**Kick-off: twin arm conveyor training workstation**

We're building a training cell for a start-up that teaches press tending at technical colleges. It has paying classes but no equipment, so it wants complete cells that students can use from the first day. A cell has two six-axis robot arms, a belt conveyor, a mock press and two teach pendants on stands. One arm feeds the press from the belt, and the other returns the part.

- Volume: 50 cells a year.
- Payload: 10 kg per arm, centred 100 mm in front of the tool face and 100 mm to one side.
- Reach: at least 1,350 mm from the first axis to the tool face, which follows ISO 9409-1-50-4-M6.
- Practice part: aluminium disc, 160 mm across, 10 mm thick, 0.54 kg.
- Belt: 9 m/min or faster, its top 700 to 950 mm above the floor. A student may lean on its long edge with 500 N.
- Students reach into the press. Its moving parts may push a hand with 75 N at most, the limit used for powered guards.
- Either pendant must stop arms, belt and press. Losing air or power must not drop a disc, an arm or the press's moving part.
- Pendant rests adjust by at least 100 mm in height and don't tip when the stop button is hit.
- Floor: 3.5 by 3.0 m with the arms parked, on concrete, indoors and dry. Total mass under 750 kg.
- Supplies: 230 V and 6 bar air.

The arms' control cabinets and the fence are supplied by others.

Build cost should stay near 45,000 euros per cell. We're a small machine builder: two fitters must finish a cell each week, and no single piece may need more than 6,000 euros of tooling.

The designer's answer:

**Where everyone stands**

The students need one free side. I could put the arms on opposite sides of the belt, but then one arm stands where the class should. I put both behind the belt with the press between them, and the pendants in front. The press nest then lies 1,176 mm from the left arm's first axis and 1,196 mm from the right one's. Parked, the cell covers about 3.1 by 2.6 m, measured over the arms' cable loops.

Both arms are the same design, so every pattern, jig and spare serves 100 arms a year. That is the first saving towards the cost aim.

**Ten kilograms at full stretch**

The shoulder sits 160 mm ahead of J1. With 620 mm in the upper arm, 620 mm in the forearm and 120 mm of elbow offset, the wrist centre reaches 160 + 620 + 632 = 1,412 mm, and the flange adds 115. Links of 500 mm would reach only 1,289 mm, which is too short.

J2 has the hardest job. With the arm level, the payload alone asks 98 N × 1.47 m = 144 N m. With my estimated masses for the links, the total is about 430 N m. A 1.5 kW motor gives 4.78 × 121 × 0.8 = 463 N m through its cycloidal reducer, but the reducer is rated 412, with a peak of 1,029. So a long hold of 10 kg at full stretch would be 4% over the rating. The cell's own discs weigh only 0.54 kg, but the brief asks for 10. The reach has 177 mm to spare, so I give some of it up under a heavy load: with more than 7 kg on the flange, the controller stops J3 at minus 20 degrees, 59 short of a straight arm. The tool face still reaches 160 + 1,089 + 115 = 1,364 mm. Of the 430 N m, 280 come from the upper arm's lever, 125 from the forearm's and 25 from the wrist's, so the bent arm needs √(280² + 125² + 2 × 280 × 125 × cos 59°) + 25 = 386 N m. With 7 kg the straight arm needs 430 - 29 × 1.47 = 387.

| Axis | Needed, N m | Rated, N m |
|---|---|---|
| J3 | about 150 | 240 |
| J4 | about 25 | 48 |
| J5 | about 25 | 29 |
| J6 | about 10 | 12 |

J5's figure is mostly payload: 98 N × 0.237 m = 23 N m. J1 carries no weight in its turning direction and has 411 N m for acceleration.

For J1 to J3 I compare planetary gearboxes with cycloidal reducers. A planetary box would usually need a separate pair of bearings for the link's tilting load, and a housing for them. The cycloidal units bring angular contact bearings that carry the next link, which saves fitting time. J4 to J6 use strain wave units with crossed roller bearings, which are short enough for the wrist.

The links are sand castings. Milled from solid, an upper arm would start as a block of more than 50 kg, and a die for pressure casting would break the tooling limit. Base and turret are grey iron, since their mass costs the motors little. Every casting beyond the shoulder is A356 aluminium. The upper arm is a closed box with 7 mm side walls; even J2's peak torque puts less than 10 MPa into it. The castings have 1.5 degrees of draft and 3 mm of stock on most machined faces.

J1 to J3 have hard stops. J1's peak of 1,225 N m at 177 mm puts 6.9 kN on its M20 stop pin. J2 and J3 stop on polyurethane blocks 2.5 degrees past their range. J4 to J6 rely on the controller's limits.

The pedestals are welded steel frames on 60 mm square posts, 385 and 265 mm high. J2's peak can push 1,029 N m into one, while arm and pedestal resist with only 205 kg × 9.81 × 0.239 m = 481 N m. So each is held by four M12 floor anchors. Its arm seat is faced after welding.

**Leads that twist**

A solid J1 reducer would need an outside cable loop that follows 330 degrees of turn. I choose a hollow one: a tube of 36 mm bore takes two 11 mm leads and a 22 mm harness. At J2 a swivelling conduit elbow lies on the axis, so the conduit keeps its length. J5's 115 degrees twist J6's two thin leads over 660 mm of free length, 174 degrees a metre. J4's turn asks more of the J5 and J6 leads, about 335 against their rated 360.

The vacuum tool has four 30 mm cups, 210 mm aside, rated 4 kg. A non-return valve keeps the disc when air or power fails.

**A press that students can touch**

A real press would need guards that hide the lesson. Mine is a hollow steel housing with walls of 2 mm sheet, with a ram on a 20 mm air cylinder. Down at 1 bar it pushes 314 mm² × 0.1 = 31 N, and the moving parts weigh 28 N: 59 N together. At 1.4 bar it would be 72 N, and 0.1 bar more would pass the 75 N limit. A 25 mm bore would give 77 N. A steel ram plate and punch would give 99 N, so both are aluminium. Pilot-operated checks at both ports hold the ram when the air goes.

**Belt and pendants**

Slotted aluminium profiles make the conveyor frame: sawn, tapped and screwed, with no welding jig. The belt runs between two 40 × 80 rails, with a drum just beyond each end of them. The belt slides on stainless sheet, which needs no coat that would wear off. A 30:1 worm gearmotor turns the 74.6 mm drum at 45 rpm. Its 11 N m pulls 295 N at the belt, where sliding friction asks about 11. A V-shaped stop centres each disc and carries the sensor that halts the belt.

On castors, about 0.45 m apart, the conveyor would tip at less than 200 N of sideways push at belt height. So each leg stands on a 10 mm steel foot, held by an M12 floor anchor. A 500 N push at the left end puts 500 × 2,045 / 1,580 = 647 N on the near pair of legs and lifts one of them with 647 × 0.82 / 0.45 = 1.18 kN. The foot's leverage makes that 1.18 × 100 / 45 = 2.6 kN at the anchor, which an M12 carries in sound concrete. If I count the feet as hinges, each joint of the upper cross brace gets about 155 N m. Its M8 screw, tightened to 8 kN, lets it tilt on its edge at 8 kN × 20 mm = 160 N m, and gape well before that.

Each pendant lies on a tray whose tube slides in a pole and is clamped by a knob. The stand's foot is a solid iron casting, for its weight, but that isn't enough, so an M12 floor anchor holds it. The anchor's nut is sunk in one of the foot's three lobes, on the student's side, where a push on the button would lift it.

Both stop buttons open one safety relay. It cuts the belt, the press valves and the arms' servo contactors; the motors' spring brakes close.

The arms' plastic covers and the pendant shells are printed. At 100 or 200 a year, injection moulds for them would pass the tooling limit. Flat parts are laser cut. Motors, reducers, bearings, cylinder and switches are bought.

**Building and repairing it**

The J1 reducer goes into the turret, then the base onto the reducer. J1 and J2 motors, upper arm and elbow follow. Forearm and wrist are built on the bench and slide into the elbow as one unit with the J4 drive. Leads are pulled in with their plug shells off, then the covers close. For service, J6's leads unplug in the fork, and its drive comes out at the nose as a cartridge once trunnion, bearing and lead tube are out and the motor's plug is pulled. The encoder battery has its own hatch in the base.

**Check against the brief**

- Payload: not shown yet. J2 needs 386 of its rated 412 N m, since the controller keeps the elbow bent with more than 7 kg, but that 6% margin rests on my estimated masses. The links' masses must be worked out from the model before release; if they use up the margin, the castings must get lighter or J2 a larger reducer. The suction tool itself is rated only 4 kg.
- Reach: met, about 1,527 mm, and 1,364 mm with 10 kg, against 1,350. The tool face follows the standard.
- Belt speed: met, 10.5 m/min where 9 is asked. Belt height: met, 819 mm, between 700 and 950.
- Leaning: met straight down, not shown sideways. Straight down at the left end, 500 N tips with about 218 N m, and the conveyor's 67 kg resists with roughly 440 even without its anchors. Against a sideways push of 500 N at belt height the anchors hold it. The upper brace joints have only 3% to spare there at best, and that by estimate, so they need corner brackets like those of the long braces, which aren't in the model yet. Then a 500 N pull on the first conveyor is to be tested.
- Hand force: to be tested. It's 59 N static, and impact comes on top. On each press we set the throttles to slow the ram until its measured blow stays under 75 N.
- Stopping from either pendant, and holding everything without air or power: to be tested.
- Pendant rests: met, they lower by 172 and 119 mm, at least 100 each. Tipping: met for a steady push. 50 N on the right stand's button tips with about 21 N m, and its 16 kg alone resist with 20. The anchor sits 0.25 m from the edge it would tip over, so even 300 N pulls it with only (126 - 20) / 0.25 = 424 N. A quick hit is to be tested.
- Floor space: met, about 3.1 by 2.6 m of the 3.5 by 3.0. Mass: met by estimate, 599 kg of 750.
- Supplies: met, 230 V and 6 bar.
- Tooling limit: not shown. Patterns and core boxes must be priced against the 6,000 euros before we order them. A cell a week: to be tested on the first cells.
- Cost: not costed. A full parts list must be priced against the 45,000 euros before we order the parts. Sand castings, printed covers, profiles, the mock press and one arm design used twice serve it.

Weak spots remain. The tool bar can meet the forearm near J5's upper limit, so we set a blocked zone there in the controller. A full-speed crash may bend J1's stop pin, which is then changed and the castings inspected. Whether the pin still stops the arm has to be worked out first, from the arm's energy at J1's 190 degrees a second; if it doesn't, the pin must be thicker. The press stands free, so a hard knock on it means checking the taught points.

We can't release the cell for classes until J2's load and J1's stop are worked out, the brace joints are strengthened, and the press's blow, the stops, the holding without air or power, the pull on the conveyor and the hit on a pendant stand have passed their tests.

design.py (build123d, millimetres) builds the pieces and their assembly, and ends with product, the parts list, where each made piece names the folder of its shop programs. Its other words: bodies: what moves as one, the first standing still; joins: how the copies of a body hold; joints: a tree, each at 0 in the pose drawn; stops: copies that meet at the end of a range; couples: gears, screws, belts and cables; cables: drawn only; order: each copy with the way it comes from, and how far; show: about six seconds of the product at work; stands: false if it is held, hung or bolted down; mounted: what a wall, door or bench holds; prop: only held or worked on; yearly: how many are made in a year; spec: the ratings, loads, sizes and flows of such a product; drives: what moves each axis; tools: tool points with their payload. Part 1 of 6:

FILE: design.py
"""Twin arm conveyor training workstation: two six-axis arms, a belt conveyor, a mock press and two teach pendants."""

import math
from bisect import bisect
from collections import defaultdict, namedtuple
from functools import cache
from itertools import accumulate

from build123d import *


# ---------------------------------------------------------------- standards
PITCH = {3: 0.5, 4: 0.7, 5: 0.8, 6: 1, 8: 1.25, 10: 1.5, 12: 1.75, 16: 2, 20: 2.5, 32: 1.5}
CLEAR = {3: 3.4, 4: 4.5, 5: 5.5, 6: 6.6, 8: 9, 10: 11, 12: 13.5, 16: 18}
CAP_HEAD = {3: (5.5, 2.5), 4: (7, 3), 5: (8.5, 4), 6: (10, 5), 8: (13, 6), 10: (16, 8), 12: (18, 10)}  # ISO 4762: head, key
BUTTON_HEAD = {3: (5.7, 1.65, 2), 4: (7.6, 2.2, 2.5), 5: (9.5, 2.75, 3), 6: (10.5, 3.3, 4), 8: (14, 4.4, 5)}  # ISO 7380
HEXAGON = {8: (13, 6.8, 5.3), 12: (18, 10.8, 7.5), 16: (24, 14.8, 10)}  # flats, ISO 4032 nut, ISO 4017 head
WASHERS = {6: (6.4, 12, 1.6), 8: (8.4, 16, 1.6), 12: (13, 24, 2.5)}  # ISO 7089, 300 HV: bore, outside, thickness
END_WASHER = (CLEAR[6], 30, 2.5)
BEARINGS = {2204: (20, 28.5, 47, 18), 3902: (15, 19.5, 28, 10), 6807: (35, 38.5, 47, 7), 6810: (50, 54.5, 65, 7)}  # bore, inner ring, outside, width
DOWELS = {3: 8, 6: 12, 8: 16, 10: 20}  # ISO 2338 dowels and diamond pins: diameter, length; each stands half out
DIAMOND_LAND, DIAMOND_WAIST, DIAMOND_PLAY = 0.2, 0.7, 0.02  # a diamond pin's lands and its relieved width, in diameters; how far its head is under the hole
FIT = 0.04  # a pilot is this much under its seat
GRIP = 0.01  # interference at a bearing
BOND = 0.04  # play in a seat that is filled with retaining compound
LEAD_IN = 0.5
EDGE_BREAK = 0.3  # cut edges that a hand meets are dressed to this chamfer at the bench, before any coat
# Hole mouths, the rails' sawn ends and the castings' other milled edges are deburred there too, but drawn sharp
SEAL_CHAMFER, SEAL_RECESS = 1.4, 1.6  # an O-ring lies in a chamfer of so many cords, or in a recess this deep: a fifth is squeezed
PLUG_THREAD, PLUG_SUNK, DRAIN_D, DRAIN_SEAL = 18, 3, 6, 8  # a grease plug's thread, and how deep it sits in its thread sealant; the passage out of a reducer, and its O-ring
ZERO_KEY, WRIST_ZERO_KEY = 8, 4  # at an axis's zero a gauge key of this width drops into a notch in each of its two links
DRAFT = 1.5
STOCK = 3  # machining stock on castings
X, Y, Z = Vector(1, 0, 0), Vector(0, 1, 0), Vector(0, 0, 1)

# One machined feature: between two heights along the normal of a plane, at spots in that plane.
# kind: face, pocket, seat (a fit with a lead-in), socket (a drilled one), drill, well (a flat-bottomed hole), ream, tap (blind), tap through, tap port (a long hole with a plug's thread), groove (cut from behind a flange).
# size: a diameter, or (length, width, corner radius). free: the diameter that is open before the cut.
Cut = namedtuple("Cut", "name kind plane spots size top bottom free lead_in", defaults=(0, LEAD_IN))
CENTRE = [(0, 0)]


def facing(way, origin=(0, 0, 0)):
    """The plane through origin that looks along way."""
    return Plane(origin, x_dir=Y if abs(way.X) > 0.99 else (X - way * way.X).normalized(), z_dir=way)


def ring(diameter, count, start=0.0, centre=(0, 0)):
    angles = [math.radians(start + 360 * k / count) for k in range(count)]
    return [(centre[0] + diameter / 2 * math.cos(a), centre[1] + diameter / 2 * math.sin(a)) for a in angles]


def polar(radius, angle, centre=(0, 0)):
    return ring(2 * radius, 1, angle, centre)[0]


def corners(dx, dy, centre=(0, 0)):
    return [(centre[0] + i * dx / 2, centre[1] + j * dy / 2) for i, j in ((1, 1), (-1, 1), (-1, -1), (1, -1))]


def flipped(spots):
    """The same spots, seen from the other side."""
    return [(u, -v) for u, v in spots]


def slope(length):
    return length * math.tan(math.radians(DRAFT))


def outline(points):
    """A closed wire through (x, y) corners; a third number rounds that corner."""
    spots, ends = [Vector(p[0], p[1]) for p in points], []
    for k, p in enumerate(points):
        a, b = (spots[k - 1] - spots[k]).normalized(), (spots[(k + 1) % len(spots)] - spots[k]).normalized()
        r, half = p[2] if len(p) > 2 else 0, math.radians(a.get_angle(b)) / 2
        back = r / math.tan(half) if r else 0
        ends.append((spots[k] + a * back, spots[k] + (a + b).normalized() * (r / math.sin(half) - r) if r else None, spots[k] + b * back))
    edges = []
    for (start, middle, end), following in zip(ends, ends[1:] + ends[:1]):
        if middle is not None:
            edges.append(Edge.make_three_point_arc(start, middle, end))
        if (following[0] - end).length > 1e-6:
            edges.append(Edge.make_line(end, following[0]))
    return Wire(edges)


def oblong(length, width, radius=0, centre=(0, 0)):
    return [(x, y, radius) for x, y in corners(length, width, centre)]


def prism(points, z0, z1, plane=Plane.XY):
    return Solid.extrude(plane.offset(z0) * Face(outline(points)), plane.z_dir * (z1 - z0))


def drafted(points, below, above, plane, angle=DRAFT):
    """A prism that narrows to both sides of its parting plane."""
    with BuildPart() as block:
        for amount in (above, -below):
            if amount:
                extrude(plane * Face(outline(points)), abs(amount), dir=plane.z_dir * math.copysign(1, amount), taper=angle)
    return block.part.solid()


def revolved(points, plane=Plane.XY):
    """The solid of a (radius, height) profile about the plane's normal."""
    return plane * Solid.revolve(Plane.XZ * Face(outline(points)), 360, Axis.Z)


def rod(diameter, z0, z1, plane=Plane.XY, spot=(0, 0)):
    return plane * Solid.make_cylinder(diameter / 2, abs(z1 - z0), Plane((*spot, min(z0, z1))))


def stepped(*steps):
    """One side of a turned profile from (diameter, from, to) steps."""
    return [(d / 2, z) for d, z0, z1 in steps for z in (z0, z1)]


def broken(points, edge=LEAD_IN):
    """A turned profile, listed anticlockwise, with its square outer corners chamfered."""
    out = []
    for k, p in enumerate(points):
        here = Vector(*p)
        a, b = Vector(*points[k - 1]) - here, Vector(*points[(k + 1) % len(points)]) - here
        if p[0] > 0 and b.cross(a).Z > 0 and abs(a.dot(b)) < 1e-6 and min(a.length, b.length) > 2.2 * edge:
            out += [((q := here + v.normalized() * edge).X, q.Y) for v in (a, b)]
        else:
            out.append(p)
    return out


def roof(origin, way, pull, reach=400):
    """All that lies beyond a face which runs along the pull and falls away from the parting by the draft."""
    plane = Plane(origin, x_dir=pull, z_dir=pull.cross(way))
    return prism([(0, 0), (reach, -slope(reach)), (reach, reach), (-reach, reach), (-reach, -slope(reach))], -reach, reach, plane)


def tap_drill(d):
    return round(d - PITCH[d] + 0.001, 1)


def swept(cut):
    """What one machined feature takes away."""
    top, bottom = cut.top, cut.bottom
    if isinstance(cut.size, tuple):
        return [prism(oblong(*cut.size, spot), bottom, top, cut.plane) for spot in cut.spots]
    r = cut.size / 2
    side = [(0, bottom), (r, bottom), (r, top), (0, top)]
    if cut.kind == "seat":
        side = [(0, bottom), (r, bottom), (r, top - cut.lead_in), (r + cut.lead_in, top), (0, top)]
    elif cut.kind == "socket":
        side = [(0, bottom - 0.6 * r), (r, bottom), (r, top - cut.lead_in), (r + cut.lead_in, top), (0, top)]
    elif cut.kind == "groove":
        side = [(r, bottom), (r + 40, bottom), (r + 40, top), (r, top)]
    elif cut.kind == "tap":
        core, floor = tap_drill(cut.size) / 2, bottom - 2 * PITCH[cut.size]
        side = [(0, floor - 0.6 * core), (core, floor), (core, bottom), (r, bottom), (r, top), (0, top)]
    elif cut.kind == "tap port":
        core, end = tap_drill(cut.size) / 2, top - PLUG_THREAD
        side = [(0, bottom - 0.6 * core), (core, bottom), (core, end), (r, end), (r, top), (0, top)]
    return [revolved(side, cut.plane.shift_origin(cut.plane.from_local_coords(spot))) for spot in cut.spots]


def machine(cuts):
    """Cuts the listed features out of the piece that is being built."""
    for cut in cuts:
        add(swept(cut), clean=False, mode=Mode.SUBTRACT)


def holes(name, spots, d, thickness, kind="drill"):
    """Holes through a plate that lies on z = 0."""
    return Cut(name, kind, Plane.XY, spots, d, thickness, 0)


def dowel_hole(name, plane, spots, d, face):
    return Cut(name, "ream", plane, spots, d, face, face - DOWELS[d] / 2 - 1)


def zero_notch(plane, spot, length, width, face):
    """One half of an axis's zero mark, half as deep as it is wide or 3 at least."""
    narrow = min(length, width)
    return Cut("zero notch", "pocket", plane, [spot], (length, width, narrow / 2), face, face - max(narrow / 2, 3))


def threads(d, spots, z0, z1, male=False, pitch=None):
    return [{"male": male, "d": d, "pitch": pitch or PITCH[d], "from": [*s, z0], "to": [*s, z1]} for s in spots]


def fold_section(path, t):
    """The section of a sheet whose middle follows path, bent with an inside radius of one thickness."""
    spots, sides = [Vector(*p) for p in path], ([], [])
    ways = [(b - a).normalized() for a, b in zip(spots, spots[1:])]
    for k, spot in enumerate(spots):
        before, after = ways[max(k - 1, 0)], ways[min(k, len(ways) - 1)]
        mitre, turn = Z.cross(before + after) / (1 + before.dot(after)), before.cross(after).Z
        for hand, side in zip((1, -1), sides):
            p = spot + mitre * hand * t / 2
            side.append((p.X, p.Y, 0 if abs(turn) < 1e-6 else t if turn * hand > 0 else 2 * t))
    return sides[1] + sides[0][::-1]


# ---------------------------------------------------------------- flowing bodies
def section(x, y0, y1, z0, z1, n):
    """The outline across X at x. n: 2 an ellipse, 3 full, 6 nearly square. Both halves lean in from z = 0 by the draft."""
    y, half, edges = (y0 + y1) / 2, (y1 - y0) / 2, []
    for high in (z1, z0):
        lean = 1.4 * slope(abs(high))
        turns = [k * math.pi / 400 for k in range(401)]
        rise = [abs(math.sin(t)) ** (2 / n) if 0 < k < 400 else 0 for k, t in enumerate(turns)]
        fine = [Vector(x, y + (half - lean * r) * math.copysign(abs(math.cos(t)) ** (2 / n), math.cos(t)), high * r) for t, r in zip(turns, rise)]
        run = [0, *accumulate((b - a).length for a, b in zip(fine, fine[1:]))]
        spots = [(bisect(run, s := run[-1] * k / 12) - 1, s) for k in range(1, 12)]
        points = [fine[0], *(fine[i] + (fine[i + 1] - fine[i]) * ((s - run[i]) / (run[i + 1] - run[i])) for i, s in spots), fine[-1]]
        ways = [Vector(0, -lean, way * high).normalized() * (run[-1] / 12) for way in (1, -1)]
        edges.append(Edge.make_spline(points, ways, parameters=list(range(13)), scale=False))
    return Wire(edges)


def even(rows, count):
    """Rows at even steps, on curves that pass through the given ones and never overshoot them."""
    steps = [math.hypot(b[0] - a[0], max(abs(v - u) for u, v in zip(a[1:5], b[1:5]))) for a, b in zip(rows, rows[1:])]
    rates = [[(v - u) / h for u, v in zip(a, b)] for a, b, h in zip(rows, rows[1:], steps)]
    slopes = [rates[0], *([2 * p * q / (p + q) if p * q > 0 else 0 for p, q in zip(a, b)] for a, b in zip(rates, rates[1:])), rates[-1]]
    out = []
    for i in range(count):
        s, k = i * sum(steps) / (count - 1), 0
        while k < len(steps) - 1 and s > steps[k]:
            s, k = s - steps[k], k + 1
        t, h = s / steps[k], steps[k]
        out.append([(1 + 2 * t) * (1 - t) ** 2 * a + t * (1 - t) ** 2 * h * p + t * t * (3 - 2 * t) * b + t * t * (t - 1) * h * q
                    for a, b, p, q in zip(rows[k], rows[k + 1], slopes[k], slopes[k + 1])])
    return out


def body(rows, at=Plane.XY, count=14):
    """A smooth solid along the plane's X through rows (x, y0, y1, z0, z1, n); the plane is its parting."""
    return Solid.make_loft([at * section(*row) for row in even(rows, count)])


# ---------------------------------------------------------------- standard parts
# The arms' cap screws are of grade 12.9 and go in with thread locker; the grease plugs go in with thread sealant.
@cache
def make_cap_screw(d, length):
    head, key = CAP_HEAD[d]
    with BuildPart() as screw:
        add(revolved([(0, -length), (0.4 * d, -length), (d / 2, 0.1 * d - length), (d / 2, 0), (head / 2, 0), (head / 2, 0.9 * d), (head / 2 - 0.1 * d, d), (0, d)]))
        with BuildSketch(Plane.XY.offset(d)):
            RegularPolygon(key / 2, 6, major_radius=False)
        extrude(amount=-0.55 * d, mode=Mode.SUBTRACT)
    return screw.part


@cache
def make_button_screw(d, length):
    head, high, key = BUTTON_HEAD[d]
    with BuildPart() as screw:
        add(revolved([(0, -length), (0.4 * d, -length), (d / 2, 0.1 * d - length), (d / 2, 0), (head / 2, 0), (head / 2, 0.15 * high), (0.42 * head, 0.5 * high), (0.22 * head, high), (0, high)]))
        with BuildSketch(Plane.XY.offset(high)):
            RegularPolygon(key / 2, 6, major_radius=False)
        extrude(amount=-0.6 * high, mode=Mode.SUBTRACT)
    return screw.part


def hexagon(flats, z0, z1):
    return prism(ring(flats / math.cos(math.pi / 6), 6), z0, z1)


@cache
def make_bolt(d, length):
    with BuildPart() as bolt:
        add(hexagon(HEXAGON[d][0], 0, HEXAGON[d][2]))
        add(rod(d, -length, 0))
    return bolt.part


@cache
def make_set_screw(d, length):
    with BuildPart() as screw:
        add(revolved([(0, -length), (0.39 * d, -length), (d / 2, 0.12 * d - length), (d / 2, 0), (0, 0)]))
        add(hexagon(d / 2, -0.5 * length, 0), mode=Mode.SUBTRACT)
    return screw.part


@cache
def make_tapping_screw():
    with BuildPart() as screw:
        add(revolved([(0, -13), (0.3, -13), (1.45, -10.7), (1.45, 0), (2.75, 0), (2.75, 1.4), (1.8, 2.4), (0, 2.4)]))
    return screw.part


@cache
def make_nut(d, flats=None, high=None):
    with BuildPart() as nut:
        add(hexagon(flats or HEXAGON[d][0], 0, high or HEXAGON[d][1]))
        add(rod(d, 0, 20), mode=Mode.SUBTRACT)
    return nut.part


CLINCH_HOLE = 5.4


def make_clinch_nut():
    with BuildPart() as nut:
        add(revolved(stepped((CLINCH_HOLE, -0.9, 0), (7.9, 0, 2), (4, 2, -0.9))))
    return nut.part


LUG_T = 1


def make_earth_lug():
    """A toothed ring terminal for M6, its barrel toward +X."""
    with BuildPart() as lug:
        add([rod(12, 0, LUG_T), prism(oblong(14, 5, 0, (9, 0)), 0, LUG_T), rod(4.4, 9, 18, facing(X), (0, 2.4))])
        add(rod(6.4, 0, LUG_T), mode=Mode.SUBTRACT)
    return lug.part


@cache
def make_ring(bore, outside, width):
    """A washer, a seal or one ring of a ball bearing."""
    with BuildPart() as part:
        add(revolved(stepped((outside, 0, width), (bore, width, 0))))
    return part.part


def make_inner_ring(number):
    bore, inner, _, width = BEARINGS[number]
    return make_ring(bore, inner, width)


def make_outer_ring(number):
    _, inner, outside, width = BEARINGS[number]
    return make_ring(inner + 0.1, outside, width)


def ball_row(number, play=0):
    bore, inner, _, width = BEARINGS[number]
    return Pos(0, 0, width / 4 - play / 2) * make_ring(bore, inner + width / 2 + play, width / 2 + play)


def make_grommet(d, length):
    """Origin under its rim; it reaches into a hole of diameter d toward -Z."""
    with BuildPart() as part:
        add(revolved(stepped((d, -length, 0), (d + 5, 0, 2), (d - 4, 2, -length))))
    return part.part


def make_o_ring(bore, cord):
    with BuildPart() as part:
        Torus((bore + cord) / 2, cord / 2)
    return part.part


def make_pin(d, length):
    with BuildPart() as pin:
        add(revolved(broken([(0, 0), (d / 2, 0), (d / 2, length), (0, length)])))
    return pin.part


def make_dowel(d):
    return make_pin(d, DOWELS[d])


def make_diamond_pin(d):
    """Clocks what a pilot or a round dowel centres. Its head bears on two lands toward Y and is relieved toward X, so its hole may lie 0.05 nearer to that or further off."""
    land, waist = DIAMOND_LAND * d / 2, DIAMOND_WAIST * d / 2
    with BuildPart() as pin:
        add(make_pin(d + 2 * GRIP, DOWELS[d]))  # the shank is ground to a press fit
        with BuildSketch(Plane.XY.offset(DOWELS[d] / 2)):
            Circle(d)
            add(Face(outline([(waist, 0), (land, d / 2), (-land, d / 2), (-waist, 0), (-land, -d / 2), (land, -d / 2)])) & Face(Wire.make_circle((d - DIAMOND_PLAY) / 2)), mode=Mode.SUBTRACT)
        extrude(amount=DOWELS[d] / 2, mode=Mode.SUBTRACT)
    return pin.part


KEYSEAT = 4  # from the axis of a 14 mm shaft to the floor of its seat, DIN 6885


def make_key(length):
    return plate(oblong(5, length, 2.5), 5)


def make_spacer(d, length):
    """A hexagon spacer with a stud below and a tapped hole above."""
    with BuildPart() as spacer:
        add(hexagon(d + 3, 0, length))
        add(rod(d, -2 * d, 0))
        add(rod(d, length - 3 * d, length), mode=Mode.SUBTRACT)
    return spacer.part


def turned(profile, cuts=()):
    with BuildPart() as part:
        with BuildSketch(Plane.XZ):
            Polygon(*profile, align=None)
        revolve(axis=Axis.Z)
        if cuts:
            machine(cuts)
    return part.part


def plate(points, thickness, cuts=()):
    with BuildPart() as part:
        with BuildSketch():
            add(Face(outline(points)))
        extrude(amount=thickness, dir=Z)
        if cuts:
            machine(cuts)
    return part.part


def dressed(piece, edges):
    """The piece with the edges broken that edges(part) picks."""
    with BuildPart() as part:
        add(piece)
        chamfer(edges(part), EDGE_BREAK)
    return part.part


def rims(part, axis=Axis.Z):
    """The edges round a sheet's outline and round its hand-sized openings, on the faces that look along the axis."""
    return [edge for face in part.faces().filter_by(axis) for wire in face.wires() if wire.length > 150 for edge in wire.edges()]


def casting(outer, rooms, cuts):
    """The casting as poured, then machined."""
    with BuildPart() as part:
        add(outer)
        for room in rooms:
            add(room, mode=Mode.SUBTRACT)
        machine(cuts)
    return part.part


# ================================================================ THE ARM
# Arm coordinates: X forward, Y to the arm's left, Z up, from the middle of the mounting face.
SHOULDER_X, SHOULDER_Z = 160, 480
UPPER_ARM = 620
ELBOW_OFFSET = 120
FOREARM = 620
WRIST = 115
RANGES = [(-165, 165), (-70, 95), (-85, 75), (-180, 180), (-115, 115), (-360, 360)]  # positive J2 leans forward; with more than 7 kg the controller stops J3 at -20
SPEEDS = [190, 173, 223, 250, 270, 336]
OUTPUT_Y = 126  # both RV outputs face the upper arm this far to the right

# ---------------------------------------------------------------- servo motors: origin on the flange, shaft along +Z
Motor = namedtuple("Motor", "size length flange pilot pilot_high circle screw shaft shaft_length key end_tap socket torque grams watts")
MOTOR_130 = Motor(130, 190, 12, 110, 5, 145, 8, 22, 50, 6, 6, 12, 4.78, 8200, 1500)
MOTOR_80 = Motor(80, 145, 8, 70, 3, 90, 6, 19, 35, 6, 5, 8, 2.39, 3100, 750)
MOTOR_60 = Motor(60, 110, 7, 50, 3, 70, 5, 14, 30, 5, 0, 4, 0.64, 1300, 200)
MOTOR_40 = Motor(40, 96, 5, 30, 2.5, 46, 4, 8, 25, 0, 3, 4, 0.32, 650, 100)
STATOR_END, SOCKET_AT, BRAKE_END = 0.54, 0.6, 0.82  # shares of the motor's length
SHAFT_FLAT = 3  # the 8 mm shafts have a flat this far from their axis


def motor_holes(m, centre=(0, 0)):
    return ring(m.circle, 4, 45, centre)


def motor_frame(m, z0, z1, fluted=True):
    with BuildPart() as frame:
        with BuildSketch(Plane.XY.offset(z0)):
            Rectangle(m.size, m.size)
            Circle(0.64 * m.size, mode=Mode.INTERSECT)
            if fluted:
                with Locations(*ring(m.circle + 0.2 * m.size, 4, 45)):
                    Circle(0.1 * m.size + CAP_HEAD[m.screw][0] / 2 + 0.8, mode=Mode.SUBTRACT)
        extrude(amount=z1 - z0)
    return frame.part


def make_motor_stator(m):
    end, collar = -STATOR_END * m.length, m.shaft + 6
    with BuildPart() as stator:
        add(motor_frame(m, -m.flange, 0, False))
        add(motor_frame(m, end, -m.flange))
        add(rod(m.pilot - FIT, 0, m.pilot_high))
        add(revolved([(0, end), *stepped((m.shaft + 0.06, end, end + 4), (m.size / 2 + 1, end + 4, -m.flange - 3), (collar + 0.06, -m.flange - 3, 10)), (0, 10)]), mode=Mode.SUBTRACT)
        add([rod(CLEAR[m.screw], -m.flange, 0, spot=s) for s in motor_holes(m)], mode=Mode.SUBTRACT)
    return stator.part


def make_motor_rotor(m):
    end, disc, tail = -STATOR_END * m.length, -0.7 * m.length, -0.92 * m.length
    with BuildPart() as rotor:
        add(revolved([(0, tail), *stepped((0.45 * m.size, tail, tail + 1.5), (m.shaft, tail + 1.5, disc), (0.6 * m.size, disc, disc + 3), (m.shaft, disc + 3, end + 4.1),
                                          (m.size / 2, end + 4.1, -m.flange - 3.1), (m.shaft + 6, -m.flange - 3.1, m.pilot_high + 2), (m.shaft - 0.02, m.pilot_high + 2, m.shaft_length)), (0, m.shaft_length)]))
        if m.key:  # DIN 6885 parallel key
            add(prism(oblong(m.key, m.key - 0.02, 0, (m.shaft / 2 - 0.1 * m.key, 0)), 0.35 * m.shaft_length, m.shaft_length - 2))
        else:
            add(prism(oblong(4, 10, 0, (SHAFT_FLAT + 2, 0)), 8, m.shaft_length), mode=Mode.SUBTRACT)
        if m.end_tap:
            add(rod(m.end_tap, m.shaft_length - 3 * m.end_tap, m.shaft_length), mode=Mode.SUBTRACT)
    return rotor.part


def make_motor_brake(m):
    """The spring-applied brake's housing, with the keyed socket of the motor's hybrid lead."""
    z0, z1, disc = -BRAKE_END * m.length, -STATOR_END * m.length, -0.7 * m.length
    with BuildPart() as brake:
        add(motor_frame(m, z0, z1))
        with Locations((m.size / 2, 0, -SOCKET_AT * m.length)):
            Box(2 * m.socket, 0.25 * m.size, 0.1 * m.length)
        add([rod(m.shaft + 1, z0, z1), rod(0.6 * m.size + 1, disc - 0.2, disc + 3.2)], mode=Mode.SUBTRACT)
    return brake.part


def make_motor_encoder(m):
    z0, z1 = -m.length, -BRAKE_END * m.length
    with BuildPart() as encoder:
        add(revolved([(0, z0), (0.35 * m.size, z0, 3), (0.35 * m.size, z1), (0.25 * m.size, z1), (0.25 * m.size, z0 + 4), (0, z0 + 4)]))
    return encoder.part


def keyed_bore(m, z0, z1):
    return [rod(m.shaft, z0, z1), prism(oblong(keyway_to(m), m.key, 0, (keyway_to(m) / 2, 0)), z0, z1)]


def keyway_to(m):
    return m.shaft / 2 + m.key / 2 - 0.2  # DIN 6885


# ---------------------------------------------------------------- RV reducers of J2 and J3: origin on the flange, output along +Z
RV = namedtuple("RV", "name ratio pilot pilot_high flange flange_high output length circle screw out_circle out_screw posts spread dowel dowel_r crank bore motor wall cord grams")
RV_40 = RV("RV-40E-121", 121, 160, 30, 190, 24, 135, 46, 175, 8, 76, 12, 2, 40, 10, 55, 270, 38, MOTOR_130, 16, 2, 9300)
RV_25 = RV("RV-25N-126", 126, 113, 22, 133, 20, 94, 40, 123, 5, 66, 8, 3, 30, 8, 40, 90, 34, MOTOR_80, 14, 1.3, 3800)
CRANK_R = 36
GREASE_GAP, SCREW_BOSS = 6, 4


def motor_z(rv):
    return -(rv.pilot_high + GREASE_GAP + rv.wall)


def case_holes(rv):
    return ring(rv.circle, 16, 11.25)


def output_holes(rv):
    """Three screws on each of the carrier's posts, which stand between its cranks."""
    return [spot for k in (-1, 0, 1) for spot in ring(rv.out_circle, rv.posts, rv.crank + 180 / rv.posts + k * rv.spread)]


def output_dowel(rv):
    return polar(rv.dowel_r, rv.crank + 180 / rv.posts + rv.spread / 2)


def output_drain(rv):
    """Grease goes in on the motor's side, passes the discs and cranks, and leaves the carrier here."""
    return polar(CRANK_R, rv.crank)


def make_rv_case(rv):
    low, high = -rv.pilot_high, rv.length - 5
    with BuildPart() as case:
        add(turned(broken(stepped((rv.pilot - FIT, low, 0), (rv.flange, 0, rv.flange_high), (rv.pilot, rv.flange_high, high),
                                  (rv.output + 0.04, high, 18), (rv.output - 13.9, 18, -8), (rv.output + 0.04, -8, low)))))
        add([rod(CLEAR[rv.screw], 0, rv.flange_high, spot=s) for s in case_holes(rv)], mode=Mode.SUBTRACT)
    return case.part


def make_rv_carrier(rv):
    """The output, which runs in the case on a pair of angular contact bearings."""
    with BuildPart() as carrier:
        add(turned(broken(stepped((rv.output - FIT, 1 - rv.pilot_high, -8.05), (rv.output - 14, -8.05, 18.05), (rv.output - FIT, 18.05, rv.length), (rv.bore, rv.length, 1 - rv.pilot_high)))))
        add([rod(rv.out_screw, rv.length - 2 * rv.out_screw, rv.length, spot=s) for s in output_holes(rv)], mode=Mode.SUBTRACT)
        add([rod(rv.dowel, rv.length - DOWELS[rv.dowel] / 2, rv.length, spot=output_dowel(rv)), rod(DRAIN_D, -rv.pilot_high, rv.length, spot=output_drain(rv))], mode=Mode.SUBTRACT)
    return carrier.part


def gear_top(rv):
    return rv.length - 16


def make_rv_input(rv):
    m = rv.motor
    low, tip = motor_z(rv) + m.pilot_high + 2, motor_z(rv) + m.shaft_length
    with BuildPart() as gear:
        add(turned(broken(stepped((rv.bore - 1, low, tip + 8), (22, tip + 8, gear_top(rv)), (CLEAR[m.end_tap], gear_top(rv), low)))))
        add(keyed_bore(m, low, tip + 0.5), mode=Mode.SUBTRACT)
    return gear.part


def reducer_bed(rv, centre, mouth):
    """The machining of a barrel that takes an RV reducer from the right and its motor from the left."""
    right, left, seat, m = facing(-Y, centre), facing(Y, centre), OUTPUT_Y - rv.length, rv.motor
    face = -seat - motor_z(rv)
    return [
        Cut("barrel rim", "face", right, CENTRE, rv.flange + 22, mouth + STOCK + 1, mouth, rv.flange - 8),
        Cut("reducer flange bed", "seat", right, CENTRE, rv.flange + 2, mouth, seat, rv.pilot - 6),
        Cut("reducer pilot, O-ring chamfer", "seat", right, CENTRE, rv.pilot, seat, seat - rv.pilot_high - 1, rv.pilot - 6, round(SEAL_CHAMFER * rv.cord, 1)),
        Cut("reducer screws", "tap", right, flipped(case_holes(rv)), rv.screw, seat, seat - 2.3 * rv.screw),
        zero_notch(right, (rv.flange / 2 + 5, 0), 24, ZERO_KEY, mouth),
        Cut("motor face", "face", left, CENTRE, 1.28 * m.size + 3, face + STOCK + 1, face, m.pilot - 8),
        Cut("motor pilot, O-ring chamfer", "seat", left, CENTRE, m.pilot, face, face - m.pilot_high - 2, m.pilot - 8, round(SEAL_CHAMFER * rv.cord, 1)),
        Cut("motor screws", "tap", left, motor_holes(m), m.screw, face, face - 1.6 * m.screw),
    ]


def barrel_core(rv, centre, inside, left_end, mouth):
    """The core of such a barrel with both its prints. It leaves a boss behind each motor screw, so that no hole opens into the grease."""
    seat, m = OUTPUT_Y - rv.length, rv.motor
    face = -seat - motor_z(rv)
    back, out = face - rv.wall, -seat - STOCK
    core = revolved([(0, -mouth - 30), (rv.flange / 2 - 4, -mouth - 30), (rv.flange / 2 - 3, -mouth - STOCK), (rv.flange / 2 - 3, out, 2), (rv.pilot / 2 - 3, out), (rv.pilot / 2 - 3, back, 3),
                     (m.pilot / 2 - 4, back), (m.pilot / 2 - 4, face + STOCK), (inside / 2, face + STOCK, 4), (inside / 2, left_end + STOCK), (inside / 2 - 1, left_end + 30), (0, left_end + 30)], facing(Y, centre))
    return core.cut(*(rod(2.2 * m.screw, back - SCREW_BOSS, back + 1, facing(Y, centre), spot) for spot in motor_holes(m)))


def barrel(radius, centre, left_end, mouth):
    a, b = left_end + STOCK, mouth + STOCK
    return revolved([(0, -b), (radius - 0.8 * slope(b), -b), (radius, 0), (radius - 0.8 * slope(a), a), (0, a)], facing(Y, centre))


# ---------------------------------------------------------------- hard stops of J2 and J3
# A lug on the barrel stands out beside the upper arm's hub, with a buffer on each flank. An ear of the hub meets that buffer flat, just past the end of the range.
Stop = namedtuple("Stop", "centre angle hub")  # the joint, where the lug stands round it, the hub's radius
SHOULDER, BARREL_MOUTH = (SHOULDER_X, 0, SHOULDER_Z), 118
J2_STOP, J3_STOP = Stop(SHOULDER, 265, 103), Stop((0, 0, 0), 85, 77)
OVERRUN = 2.5  # degrees
BUFFER_WIDE, BUFFER_LONG, BUFFER_HIGH, BUFFER_BACK = 25, 50, 20, 4  # the last is its steel plate
BUFFER_Y, BUFFER_OUT = 130, 15  # where it starts, to the right of the middle; its centre beyond the hub
STOP_LUG_WIDE, STOP_LUG_OUT, STOP_LUG_GAP, STOP_LUG_END = 44, 38, 4, BUFFER_Y + BUFFER_LONG + 3


def spoke(centre, angle):
    """The plane that looks to the arm's right, with its X at an angle over the horizontal."""
    return Plane(centre, x_dir=X.rotate(Axis.Y, -angle), z_dir=-Y)


def stop_lug_foot(stop):
    """The lug's outline on the parting plane. Its flanks keep 2 of stock at its end."""
    inner, outer = stop.hub - 20, stop.hub + STOP_LUG_OUT + slope(STOP_LUG_END)
    return oblong(outer - inner, STOP_LUG_WIDE + 2 * (2 + slope(STOP_LUG_END)), 9, ((inner + outer) / 2, 0))


def stop_lug(stop):
    plane, rim, room = spoke(stop.centre, stop.angle), BARREL_MOUTH + STOCK, stop.hub + STOP_LUG_GAP
    with BuildPart() as lug:
        add(drafted(stop_lug_foot(stop), 0, STOP_LUG_END, plane))
        add(revolved([(0, rim), (room, rim), (room + slope(70), rim + 70), (0, rim + 70)], plane), mode=Mode.SUBTRACT)
    return lug.part


def stop_flanks(stop):
    spots = [(stop.hub + 20, side * (STOP_LUG_WIDE / 2 + 12)) for side in (-1, 1)]
    return Cut("stop lug's flanks", "pocket", spoke(stop.centre, stop.angle), spots, (66, 24, 11), STOP_LUG_END + 1, BUFFER_Y)


def buffer_seats(stop):
    """A buffer's end lies against the step under its flank, which keeps it from turning."""
    plane = spoke(stop.centre, stop.angle)
    middle = lambda side: plane.from_local_coords((stop.hub + BUFFER_OUT, side * STOP_LUG_WIDE / 2, BUFFER_Y + BUFFER_LONG / 2 + 0.2))
    return [Plane(middle(side), x_dir=plane.x_dir, z_dir=plane.y_dir * side) for side in (-1, 1)]


def buffer_screws(stop):
    return [Cut("buffer screw", "tap", seat, CENTRE, 6, 0, -14) for seat in buffer_seats(stop)]


def make_arm_buffer():
    with BuildPart() as buffer:
        with BuildSketch():
            RectangleRounded(BUFFER_WIDE, BUFFER_LONG, 3)
        extrude(amount=BUFFER_HIGH)
        chamfer(buffer.faces().sort_by(Axis.Z)[-1].edges(), 1)
        add([rod(CLEAR[6], 0, BUFFER_BACK), rod(11, BUFFER_BACK, BUFFER_HIGH)], mode=Mode.SUBTRACT)
    return buffer.part


# ---------------------------------------------------------------- J1: hollow RV-50C with its centre gear, origin on the base
J1_Z = 195
J1_OUTPUT, J1_PILOT, J1_FLANGE, J1_HIGH = 160, 190, 222, 68
J1_FLANGE_Z = (28, 52)
J1_CASE_HOLES, J1_CARRIER_HOLES = ring(206, 8, 22.5), ring(118, 8, 22.5)
J1_DOWEL, J1_DRAIN = (59, 0), (0, -64)
J1_RATIO = 32.54
MODULE, PINION_TEETH, WHEEL_TEETH, BACKLASH, GEAR_WIDTH = 1.5, 26, 86, 0.1, 13
J1_MOTOR = (-MODULE * (PINION_TEETH + WHEEL_TEETH) / 2, 0)
DECK_Z = 325
PINION_Z = (MOTOR_130.pilot_high + 2, MOTOR_130.shaft_length + 0.5)  # along the motor's shaft
TUBE_D, TUBE_BORE = 40, 36
GEAR_BEARING_Z = 289  # a 6810 bearing is pressed onto the centre gear's upper end; its outer ring, which stands still under the mesh's load, slides into the turret


def gear_outline(teeth):
    """Involute teeth of 20 degrees, the first on +X."""
    pitch = MODULE * teeth / 2
    base, tip, root = pitch * math.cos(math.radians(20)), pitch + MODULE, pitch - 1.25 * MODULE
    involute = lambda r: math.tan(a := math.acos(min(base / r, 1))) - a
    half = lambda r: (math.pi * MODULE / 2 - BACKLASH) / (2 * pitch) + involute(pitch) - involute(r)
    at = lambda r, a: (r * math.cos(a), r * math.sin(a), 0)
    edges = []
    for k in range(teeth):
        a, step = 2 * math.pi * k / teeth, 2 * math.pi / teeth
        edges += [Edge.make_three_point_arc(*(at(r, a - half(r)) for r in (root, pitch, tip))),
                  Edge.make_three_point_arc(at(tip, a - half(tip)), at(tip, a), at(tip, a + half(tip))),
                  Edge.make_three_point_arc(*(at(r, a + half(r)) for r in (tip, pitch, root))),
                  Edge.make_three_point_arc(at(root, a + half(root)), at(root, a + step / 2), at(root, a + step - half(root)))]
    return Face(Wire(edges))


def make_j1_case():
    low, high = J1_FLANGE_Z
    with BuildPart() as case:
        add(turned(broken(stepped((J1_PILOT, 5, low), (J1_FLANGE, low, high), (J1_PILOT - 3 * FIT, high, J1_HIGH - 2), (J1_OUTPUT + 0.04, J1_HIGH - 2, 48), (146.1, 48, 22), (J1_OUTPUT + 0.04, 22, 5)))))
        add([rod(CLEAR[8], low, high, spot=s) for s in J1_CASE_HOLES], mode=Mode.SUBTRACT)
    return case.part


def make_j1_carrier():
    with BuildPart() as carrier:
        add(turned(broken(stepped((J1_OUTPUT - FIT, 0, 21.95), (146, 21.95, 48.05), (J1_OUTPUT - FIT, 48.05, J1_HIGH), (64.06, J1_HIGH, 56), (70.1, 56, 50), (48, 50, 0)))))
        add([rod(10, 0, 20, spot=s) for s in J1_CARRIER_HOLES], mode=Mode.SUBTRACT)
        add([rod(10, 0, DOWELS[10] / 2, spot=J1_DOWEL), rod(DRAIN_D, 0, J1_HIGH, spot=J1_DRAIN)], mode=Mode.SUBTRACT)
    return carrier.part


def make_j1_centre_gear():
    low, seat = DECK_Z - PINION_Z[1] - J1_Z + 0.5, GEAR_BEARING_Z - J1_Z
    bore, shoulder, _, width = BEARINGS[6810]
    with BuildPart() as gear:
        extrude(Pos(0, 0, low) * Rot(0, 0, 180 / WHEEL_TEETH) * gear_outline(WHEEL_TEETH), GEAR_WIDTH - 1, dir=Z)
        add([rod(70, 50.05, 55.95), rod(64, 55.95, low), rod(shoulder - 0.5, low, seat), rod(bore + GRIP, seat, seat + width)])
        add(rod(TUBE_D + 2, 0, 120), mode=Mode.SUBTRACT)
    return gear.part


PINION_HUB = 35
PINION_PROFILE = broken(stepped((PINION_HUB, PINION_Z[0], PINION_Z[1] - GEAR_WIDTH), (MODULE * (PINION_TEETH + 2), PINION_Z[1] - GEAR_WIDTH, PINION_Z[1]), (MOTOR_130.shaft, *PINION_Z[::-1])))


def make_j1_pinion():
    with BuildPart() as pinion:
        extrude(Plane.XY.offset(PINION_Z[1] - GEAR_WIDTH) * gear_outline(PINION_TEETH), GEAR_WIDTH, dir=Z)
        add(rod(PINION_HUB, PINION_Z[0], PINION_Z[1] - GEAR_WIDTH))
        add(turned(PINION_PROFILE), mode=Mode.INTERSECT)
        add(keyed_bore(MOTOR_130, *PINION_Z)[1], mode=Mode.SUBTRACT)
    return pinion.part


# ---------------------------------------------------------------- base
FOOT, FOOT_HIGH, FOOT_HOLES = 320, 22, corners(260, 260)
FOOT_PINS = corners(180, 288)
BASE_RIM_Z, BASE_CEILING_Z = 230, 175
PANEL_X, PANEL_Z = 200, 92  # the connector panel at the back
PANEL_HOLES = corners(120, 120)
STOP_X, BUFFER_THREAD, BUFFER_STUD = -177, 20, 30
STOP_POST, STOP_POST_Z = [(-125, 38, 0), (1 - PANEL_X, 55, 6)], 160  # one side of the J1 stop's post, which runs into the wall and stands on the connector box
TUBE_HOLES, EARTH_AT = ring(53, 3), (-42, 0)
J1_OUTLET_Z, J1_OUTLET_R = 186, 138
HATCH, HATCH_Y, HATCH_SIZE, HATCH_HOLES = facing(-Y, (-156, 0, PANEL_Z)), 72.5, (64, 124), corners(40, 112)  # the encoder cell's own cover
OUTPUT_SEAL = 50  # the O-ring that keeps a reducer's grease from its output screws
BASE_CUTS = [
    Cut("foot", "face", facing(-Z), [(-20, 0)], (430, 380, 26), STOCK + 1, 0),
    Cut("ceiling", "face", facing(-Z), CENTRE, 144, STOCK + 1 - BASE_CEILING_Z, -BASE_CEILING_Z, 0),
    Cut("tube O-ring", "pocket", facing(-Z), CENTRE, TUBE_D + 5, -BASE_CEILING_Z, -BASE_CEILING_Z - SEAL_RECESS),
    Cut("earth screw", "tap", facing(-Z), [EARTH_AT], 6, -BASE_CEILING_Z, -BASE_CEILING_Z - 11),
    Cut("foot bolts", "drill", facing(-Z), FOOT_HOLES, CLEAR[16], 0, -FOOT_HIGH - STOCK),
    Cut("locating pins", "ream", facing(-Z), FOOT_PINS, 8, 0, -FOOT_HIGH - 2 * STOCK),
    Cut("tube screws", "tap", facing(-Z), flipped(TUBE_HOLES), 4, -BASE_CEILING_Z, -BASE_CEILING_Z - 10),
    Cut("rim and stop post", "face", Plane.XY, [(-30, 0)], (390, 320, 26), BASE_RIM_Z + STOCK + 1, BASE_RIM_Z),
    Cut("reducer land", "pocket", Plane.XY, CENTRE, 186, J1_Z + 3 + STOCK, J1_Z + 3),
    Cut("reducer pilot", "seat", Plane.XY, CENTRE, J1_OUTPUT, J1_Z + 3, J1_Z),
    Cut("reducer O-ring", "pocket", Plane.XY, CENTRE, OUTPUT_SEAL + 4, J1_Z, J1_Z - SEAL_RECESS),
    Cut("tube bore", "seat", Plane.XY, CENTRE, TUBE_D, J1_Z - SEAL_RECESS, BASE_CEILING_Z - 1),
    Cut("bolt seats", "pocket", Plane.XY, FOOT_HOLES, 34, FOOT_HIGH + STOCK, FOOT_HIGH),
    Cut("reducer screws", "drill", Plane.XY, J1_CARRIER_HOLES, CLEAR[10], J1_Z, BASE_CEILING_Z - 1),
    dowel_hole("reducer dowel", Plane.XY, [J1_DOWEL], 10, J1_Z),
    Cut("drain O-ring", "pocket", Plane.XY, [J1_DRAIN], DRAIN_SEAL + 4, J1_Z, J1_Z - SEAL_RECESS),
    Cut("drain", "drill", Plane.XY, [J1_DRAIN], DRAIN_D, J1_Z, J1_OUTLET_Z),
    zero_notch(Plane.XY, (0, 130), ZERO_KEY, 26, BASE_RIM_Z),
    Cut("stop buffer", "tap", Plane.XY, [(STOP_X, 0)], BUFFER_THREAD, BASE_RIM_Z, BASE_RIM_Z - BUFFER_STUD - 4),
    Cut("panel face", "face", facing(-X, (0, 0, PANEL_Z)), CENTRE, (210, 250, 26), PANEL_X + 8, PANEL_X),
    Cut("panel window", "pocket", facing(-X, (0, 0, PANEL_Z)), CENTRE, (104, 116, 12), PANEL_X, PANEL_X - 18),
    Cut("panel screws", "tap", facing(-X, (0, 0, PANEL_Z)), PANEL_HOLES, 5, PANEL_X, PANEL_X - 10),
    Cut("hatch bed", "pocket", HATCH, CENTRE, (HATCH_SIZE[0] + 4, HATCH_SIZE[1] + 4, 11), HATCH_Y + 10, HATCH_Y),
    Cut("hatch window", "pocket", HATCH, CENTRE, (54, 102, 11), HATCH_Y, HATCH_Y - 10),
]
BASE_JIG_CUTS = [
    Cut("hatch screws", "tap through", HATCH, HATCH_HOLES, 4, HATCH_Y, HATCH_Y - 8),
    Cut("grease outlet", "tap port", facing(-Y), [(0, J1_OUTLET_Z)], 10, J1_OUTLET_R, -J1_DRAIN[1] - 3),
]


@cache
def base_outer():
    bottom = Plane.XY.offset(-STOCK)
    with BuildPart() as base:
        add(drafted(oblong(FOOT, FOOT, 30), 0, FOOT_HIGH + STOCK + 2, bottom))
        add(revolved([(0, 0), (150, 0), (150, FOOT_HIGH + 2), (142, FOOT_HIGH + 10), (135, BASE_RIM_Z + STOCK), (125, BASE_RIM_Z + STOCK), (123, J1_Z - 1, 4), (94, J1_Z - 1), (91, J1_Z + 5), (0, J1_Z + 5)]))
        add(drafted(oblong(120, 156, 8, (54.5 - PANEL_X, 0)), 0, 172, bottom))
        add(drafted([*STOP_POST, *((x, -y, r) for x, y, r in STOP_POST[::-1])], 0, BASE_RIM_Z + STOCK - STOP_POST_Z, Plane.XY.offset(STOP_POST_Z)))
    return base.part


@cache
def base_rooms():
    with BuildPart() as core:
        add(revolved([(0, -30), (130, -30), (132, -STOCK), (127, BASE_CEILING_Z + 3, 10), (76, BASE_CEILING_Z + 3), (72, BASE_CEILING_Z - STOCK), (0, BASE_CEILING_Z - STOCK)]))
        add(prism(oblong(110, 132, 6, (71 - PANEL_X, 0)), 8, 160))
    return [core.part]


def make_base():
    return casting(base_outer(), base_rooms(), BASE_CUTS + BASE_JIG_CUTS)


TUBE_FLANGE, TUBE_HIGH = 5, DECK_Z - BASE_CEILING_Z - 0.5
CABLE_TUBE_PROFILE = broken(stepped((63, -TUBE_FLANGE, 0), (TUBE_D - 2 * FIT, 0, TUBE_HIGH), (TUBE_BORE, TUBE_HIGH, -TUBE_FLANGE)), 0.7)
CABLE_TUBE_CUTS = [Cut("screws", "drill", facing(-Z), flipped(TUBE_HOLES), CLEAR[4], TUBE_FLANGE, 0)]


def make_cable_tube():
    return turned(CABLE_TUBE_PROFILE, CABLE_TUBE_CUTS)


def make_stop_buffer():
    with BuildPart() as buffer:
        add(revolved([(0, -BUFFER_STUD), (BUFFER_THREAD / 2, -BUFFER_STUD), (BUFFER_THREAD / 2, 0), (17, 0), (17, 32, 3), (0, 32)]))
    return buffer.part


PANEL_T = 6
INLET_AT, SIGNAL_AT, AIR_AT = (0, 36), (0, -14), (0, -47)
INLET_HOLES = corners(83, 32)  # Han 10 B bulkhead housing
BATTERY_BOARD, BATTERY_SPACER = (96, 44), 12
BATTERY_HOLES, BATTERY_PLUG = corners(86, 34), (32, -10)
CONNECTOR_SCREWS = [(x + u, y + v) for x, y in (INLET_AT, SIGNAL_AT) for u, v in INLET_HOLES]
PANEL_CUTS = [holes("screws", PANEL_HOLES, CLEAR[5], PANEL_T), holes("connectors", [INLET_AT, SIGNAL_AT], (66, 35, 3), PANEL_T, "pocket"),
              holes("connector screws", CONNECTOR_SCREWS, 4, PANEL_T, "tap through"), holes("air inlet", [AIR_AT], 10.5, PANEL_T)]
BATTERY_COVER_CUTS = [holes("screws", HATCH_HOLES, CLEAR[4], PANEL_T), holes("board spacers", [(v, u) for u, v in BATTERY_HOLES], 3, PANEL_T, "tap through")]


def make_connector_panel():
    return plate(oblong(136, 136, 8), PANEL_T, PANEL_CUTS)


def make_battery_cover():
    return plate(oblong(*HATCH_SIZE, 10), PANEL_T, BATTERY_COVER_CUTS)


MAIN_LEAD, SMALL_LEAD, HARNESS_D = 11, 8, 22  # hybrid servo leads of J1 and J2, and of J3 to J6; four of these lie with the vacuum tube in the harness
INSERT_DEEP, CLAMP_DEEP = 16, 40
CLAMPED = [(12, MAIN_LEAD), (24.5, MAIN_LEAD), (-8, HARNESS_D)]  # the J1 lead, the J2 lead and the arm harness in the clamp: to the arm's left, diameter


def make_signal_connector():
    with BuildPart() as connector:
        add(prism(oblong(93, 43, 4), 0, 4))
        add(prism(oblong(73, 41, 5), 4, 29))
        add(prism(oblong(64, 33, 3), -INSERT_DEEP, 0))
        add([prism(oblong(66, 34, 3), 18, 29), *(rod(CLEAR[4], 0, 4, spot=s) for s in INLET_HOLES)], mode=Mode.SUBTRACT)
    return connector.part


def make_connector():
    """The power connector. The clamp frame behind its insert grips the leads, which twist freely from there, round a loop in the base, up to the turret."""
    with BuildPart() as connector:
        add(make_signal_connector())
        add(prism(oblong(64, 27, 1), -CLAMP_DEEP, -INSERT_DEEP))
        add(prism(oblong(61, 29), 10 - CLAMP_DEEP, -INSERT_DEEP), mode=Mode.SUBTRACT)
        add([rod(d, -CLAMP_DEEP, 10 - CLAMP_DEEP, spot=(-y, 0)) for y, d in CLAMPED], mode=Mode.SUBTRACT)
    return connector.part


FITTING_STUD, EJECTOR_DEEP = 16, 70


def make_air_fitting():
    """A bulkhead fitting, M10 x 1.5, that takes 6 mm tube at both ends."""
    with BuildPart() as fitting:
        add([hexagon(13, 0, 7), rod(10, -FITTING_STUD, 0), rod(11, 7, 17)])
        add(rod(6.2, -FITTING_STUD, 17), mode=Mode.SUBTRACT)
    return fitting.part


def make_ejector():
    """It sits on the inlet fitting's stud, behind the panel. Its non-return valve keeps the vacuum when air or power fails; only the blow-off valve lets go."""
    with BuildPart() as ejector:
        add(prism(oblong(44, 15, 2, (10, 0)), -EJECTOR_DEEP, 0))
        add(rod(10, -12, 0), mode=Mode.SUBTRACT)
    return ejector.part


def make_battery_board():
    return plate(oblong(*BATTERY_BOARD, 2), 1.6, [holes("screws", BATTERY_HOLES, 3.2, 1.6), holes("cell holder pegs", [(-23.25, 15), (23.25, 3)], 2.6, 1.6)])


# ---------------------------------------------------------------- turret
SKIRT_R, SKIRT_Z = 155, 235
J2_BARREL_R, J2_BARREL_END, J2_BORE = 107, 175, 184
TURRET_ROWS = [(280, -146, 146, -146, 146, 2), (300, -156, 152, -145, 145, 2.15), (320, -164, 165, -143, 143, 2.4), (360, -160, 193, -132, 132, 2.7),
               (410, -130, 222, -118, 118, 3.2), (460, -60, 228, -113, 113, 4), (515, 0, 200, -111, 111, 4)]  # z, back, front, right, left, fullness
CHEEK_FOOT, CHEEK_ANGLE = (-140, 0, 324), 44  # the cheeks' sloping edge
CHEEK_UP = Z.rotate(Axis.Y, -CHEEK_ANGLE)
WELL_HALF = 99  # between the cheeks

DECK_BACK, DECK_FRONT, DECK_HALF, DECK_ROOT_Z = J1_MOTOR[0] - MOTOR_130.size / 2 - 5, 28, 86, 315
SKIRT_RIB, SKIRT_RIB_Y = 14, 22  # a rib behind each flank of the J1 stop lug ties the skirt to the reducer's bed
J2_CAP_HOLES = ring(195, 4, 45)
HOOD_POSTS = corners(100, 148, (-36, 0))
TURRET_GLAND = (70, 138, 344)
CONDUIT_THREAD, CONDUIT_D, CONDUIT_BORE, GLAND_HIGH = 32, 32, 26, 32
LEAD_CLAMP_AT, LEAD_CLAMP_POST, LEAD_CLAMP_T, LEAD_CLAMP_HOLES = (-9, 34), 60, 14, [(0, -31), (0, -17)]
J1_SEAT_Z = J1_Z + J1_FLANGE_Z[1]
J1_SEAL = (TUBE_D - 2 * FIT, 47, 4)
J1_PLUGS, J2_PLUGS = [(12, -50)], [(SHOULDER_X, -50)]  # grease inlets; the outlets lie beyond the reducers, in the base and the upper arm
PLUG_SEAT, J2_PLUG_Z = 14, SHOULDER_Z + J2_BARREL_R
PLUG_BOSS_WIDE, PLUG_BOSS_Y, PLUG_BOSS_HIGH = 36, (-67, 8), 10  # the raised pad round the J2 inlet, on top of the barrel
CLAMP_HOLES, CLAMP_Z = [(x, side * y) for side in (-1, 1) for x, y in ((-134, 96), (-80, 143))], 276
TURRET_CUTS = [
    Cut("skirt", "face", facing(-Z), CENTRE, 2 * SKIRT_R + 70, 7 - SKIRT_Z, -SKIRT_Z, 280),
    Cut("J1 flange bed", "face", facing(-Z), CENTRE, 250, STOCK + 1 - J1_SEAT_Z, -J1_SEAT_Z, J1_PILOT - 6),
    Cut("J1 pilot, O-ring chamfer", "seat", facing(-Z), CENTRE, J1_PILOT, -J1_SEAT_Z, -J1_SEAT_Z - 16, J1_PILOT - 6, 2 * SEAL_CHAMFER),
    Cut("J1 screws", "tap", facing(-Z), flipped(J1_CASE_HOLES), 8, -J1_SEAT_Z, -J1_SEAT_Z - 20),
    Cut("centre gear boss", "pocket", facing(-Z), CENTRE, 92, STOCK + 1 - GEAR_BEARING_Z, -GEAR_BEARING_Z, 50),
    Cut("centre gear bearing", "seat", facing(-Z), CENTRE, BEARINGS[6810][2] + 2 * GRIP, -GEAR_BEARING_Z, -GEAR_BEARING_Z - BEARINGS[6810][3], 50),
    Cut("inner ring relief", "pocket", facing(-Z), CENTRE, 60, -GEAR_BEARING_Z - BEARINGS[6810][3], -GEAR_BEARING_Z - 9),
    zero_notch(facing(-Z), (0, 6 - SKIRT_R), ZERO_KEY, 26, -SKIRT_Z),
    Cut("clamp holes", "drill", facing(-Z), CLAMP_HOLES, CLEAR[6], 9 - CLAMP_Z, -9 - CLAMP_Z),
    Cut("deck", "face", Plane.XY, [(-74, 0)], (222, 180, 26), DECK_Z + STOCK + 1, DECK_Z, 80),
    Cut("J1 motor pilot, O-ring chamfer", "seat", Plane.XY, [J1_MOTOR], MOTOR_130.pilot, DECK_Z, DECK_Z - 7, MOTOR_130.pilot - 8, 2 * SEAL_CHAMFER),
    Cut("tube seal", "seat", Plane.XY, CENTRE, J1_SEAL[1] - 0.1, DECK_Z, DECK_Z - J1_SEAL[2]),
    Cut("tube way", "pocket", Plane.XY, CENTRE, TUBE_D + 2, DECK_Z - J1_SEAL[2], 295),
    Cut("J1 motor screws", "tap", Plane.XY, motor_holes(MOTOR_130, J1_MOTOR), 8, DECK_Z, DECK_Z - 16),
    Cut("hood and clamp posts", "tap", Plane.XY, [*HOOD_POSTS, LEAD_CLAMP_AT], 5, DECK_Z, DECK_Z - 12),
    Cut("J1 grease inlet", "tap through", Plane.XY, J1_PLUGS, 10, DECK_Z, 295),
    Cut("J2 grease inlet seat", "pocket", Plane.XY, J2_PLUGS, PLUG_SEAT, J2_PLUG_Z + PLUG_BOSS_HIGH + 1, J2_PLUG_Z),
    Cut("J2 grease inlet", "tap through", Plane.XY, J2_PLUGS, 10, J2_PLUG_Z, SHOULDER_Z + 70),
    Cut("cap rim", "face", facing(Y, SHOULDER), CENTRE, 2 * J2_BARREL_R, J2_BARREL_END + STOCK + 1, J2_BARREL_END, J2_BORE),
    *reducer_bed(RV_40, SHOULDER, BARREL_MOUTH),
    Cut("cap screws", "tap", facing(Y, SHOULDER), J2_CAP_HOLES, 4, J2_BARREL_END, J2_BARREL_END - 11),
    Cut("gland seat", "pocket", facing(-Y), [TURRET_GLAND[::2]], 52, TURRET_GLAND[1] + STOCK + 1, TURRET_GLAND[1]),
    Cut("gland", "tap through", facing(-Y), [TURRET_GLAND[::2]], CONDUIT_THREAD, TURRET_GLAND[1], WELL_HALF - 1),
    stop_flanks(J2_STOP),
]
TURRET_JIG_CUTS = buffer_screws(J2_STOP)


def plug_boss():
    (far, near), half = PLUG_BOSS_Y, PLUG_BOSS_WIDE / 2
    side = [(half - slope(-far), far, 15), (half, 0, 0), (half - slope(near), near, 6)]
    with BuildPart() as boss:
        add(prism([(SHOULDER_X + x, y, r) for x, y, r in [*side, *((-x, y, r) for x, y, r in side[::-1])]], J2_PLUG_Z - 8, J2_PLUG_Z + 2 * PLUG_BOSS_HIGH))
        add(roof((SHOULDER_X, 0, J2_PLUG_Z + PLUG_BOSS_HIGH), Z, Y), mode=Mode.SUBTRACT)
    return boss.part


def deck_pad():
    """Carries the J1 motor's whole flange, with its O-ring and its four screws."""
    return prism([(DECK_FRONT, DECK_HALF, 24), (DECK_BACK, DECK_HALF, 45), (DECK_BACK, -DECK_HALF, 45), (DECK_FRONT, -DECK_HALF, 24)], DECK_ROOT_Z, DECK_Z + STOCK)


@cache
def turret_outer():
    with BuildPart() as turret:
        add(body(TURRET_ROWS, Plane((0, 0, 0), x_dir=Z, z_dir=Y)))
        add(roof(CHEEK_FOOT, CHEEK_UP, Y) & prism(oblong(600, 600), 317, 600), mode=Mode.SUBTRACT)
        add(deck_pad())
        add(revolved([(0, 220), (SKIRT_R, 220), (SKIRT_R, 284, 6), (138, 298), (0, 298)]))
        add(drafted(oblong(48, 56, 5, (SKIRT_R + 6, 252)), 25, 25, facing(-Y)))  # the lug that meets the stop buffer
        add([drafted(oblong(24, 16, 2, (x, CLAMP_Z)), y + 10, y + 10, facing(-Y)) for x, y in CLAMP_HOLES if y > 0])  # four ears that clamp it on the mill
        add(roof((0, 0, SKIRT_Z - 6), -Z, Y), mode=Mode.SUBTRACT)
        add(barrel(J2_BARREL_R, SHOULDER, J2_BARREL_END, BARREL_MOUTH))
        add(revolved([(0, 100), (27, 100), (24, TURRET_GLAND[1] + STOCK), (0, TURRET_GLAND[1] + STOCK)], facing(-Y, (TURRET_GLAND[0], 0, TURRET_GLAND[2]))))
        add([stop_lug(J2_STOP), plug_boss()])
    return turret.part


def turret_well():
    return drafted([(-200, 316), (110, 316, 10), (110, 420), (100, 560), (-200, 560)], WELL_HALF, WELL_HALF, facing(-Y))


@cache
def turret_rooms():
    with BuildPart() as well:
        add(body([(z, x0 + 9, x1 - 11, y0 + 9, y1 - 9, n) for z, x0, x1, y0, y1, n in TURRET_ROWS[1:6]], Plane((0, 0, 0), x_dir=Z, z_dir=Y), 9))
        add([roof(Vector(CHEEK_FOOT) - CHEEK_UP * 10, CHEEK_UP, Y), prism(oblong(600, 600), 250, 319)], mode=Mode.SUBTRACT)
        add(turret_well())
        add(rod(2 * J2_BARREL_R - 1, -150, 150, facing(Y, SHOULDER)), mode=Mode.SUBTRACT)
        add(prism(stop_lug_foot(J2_STOP), 65, 150, spoke(SHOULDER, J2_STOP.angle)), mode=Mode.SUBTRACT)  # the stop lug's root runs on along the barrel
        add(deck_pad(), mode=Mode.SUBTRACT)
        add(prism(oblong(44, 56, 10, (62, -SHOULDER_Z + 12)), 56, WELL_HALF - 2, facing(Y)))  # window for the J2 lead
        add([rod(MOTOR_130.pilot - 8, 304, 335, spot=J1_MOTOR), rod(56, 263, 305, spot=J1_MOTOR)])
    under = revolved([(0, 200), (143, 200), (143, 280, 8), (122, 284, 6), (120, J1_SEAT_Z - STOCK), (J1_PILOT / 2 - 3, J1_SEAT_Z - STOCK), (J1_PILOT / 2 - 3, 266), (78, 296, 6),
                      (44, 296), (42, GEAR_BEARING_Z - STOCK), (28, GEAR_BEARING_Z - STOCK), (27, 295), (0, 295)])
    ribs = [prism(oblong(50, SKIRT_RIB, 0, (SKIRT_R - 25, side * SKIRT_RIB_Y)), J1_SEAT_Z + STOCK, 300) for side in (-1, 1)]
    return [well.part, under - ribs, barrel_core(RV_40, SHOULDER, J2_BORE, J2_BARREL_END, BARREL_MOUTH)]


def make_turret():
    return casting(turret_outer(), turret_rooms(), TURRET_CUTS + TURRET_JIG_CUTS)


def make_lead_clamp():
    """Grips the leads of J1 and J2 on the turret, so that their plugs carry none of J1's twist."""
    with BuildPart() as clamp:
        add(prism(oblong(18, 48, 4, (0, -16)), 0, LEAD_CLAMP_T))
        add([rod(CLEAR[5], 0, LEAD_CLAMP_T), *(rod(MAIN_LEAD, 0, LEAD_CLAMP_T, spot=s) for s in LEAD_CLAMP_HOLES)], mode=Mode.SUBTRACT)
    return clamp.part


HOOD_TOP, HOOD_HALF, HOOD_BACK, COVER_WALL = 526, 96, -161, 3
HOOD_POST = HOOD_TOP - DECK_Z - 6


def hood_block(inset):
    with BuildPart() as block:
        back, half = HOOD_BACK + inset, HOOD_HALF - inset
        add(prism([(back, -half, 52 - inset), (120, -half), (120, half), (back, half, 52 - inset)], DECK_Z + 0.5 - inset, HOOD_TOP - inset))
        top = block.faces().sort_by(Axis.Z)[-1]
        chamfer(top.edges().sort_by(Axis.X)[:-1], 13 - 0.6 * inset)
        add(prism([(back - 1, 476 - inset), (back + 36, HOOD_TOP + 1 - inset), (back + 36, 560), (back - 1, 560)], -110, 110, facing(-Y)), mode=Mode.SUBTRACT)
    return block.part
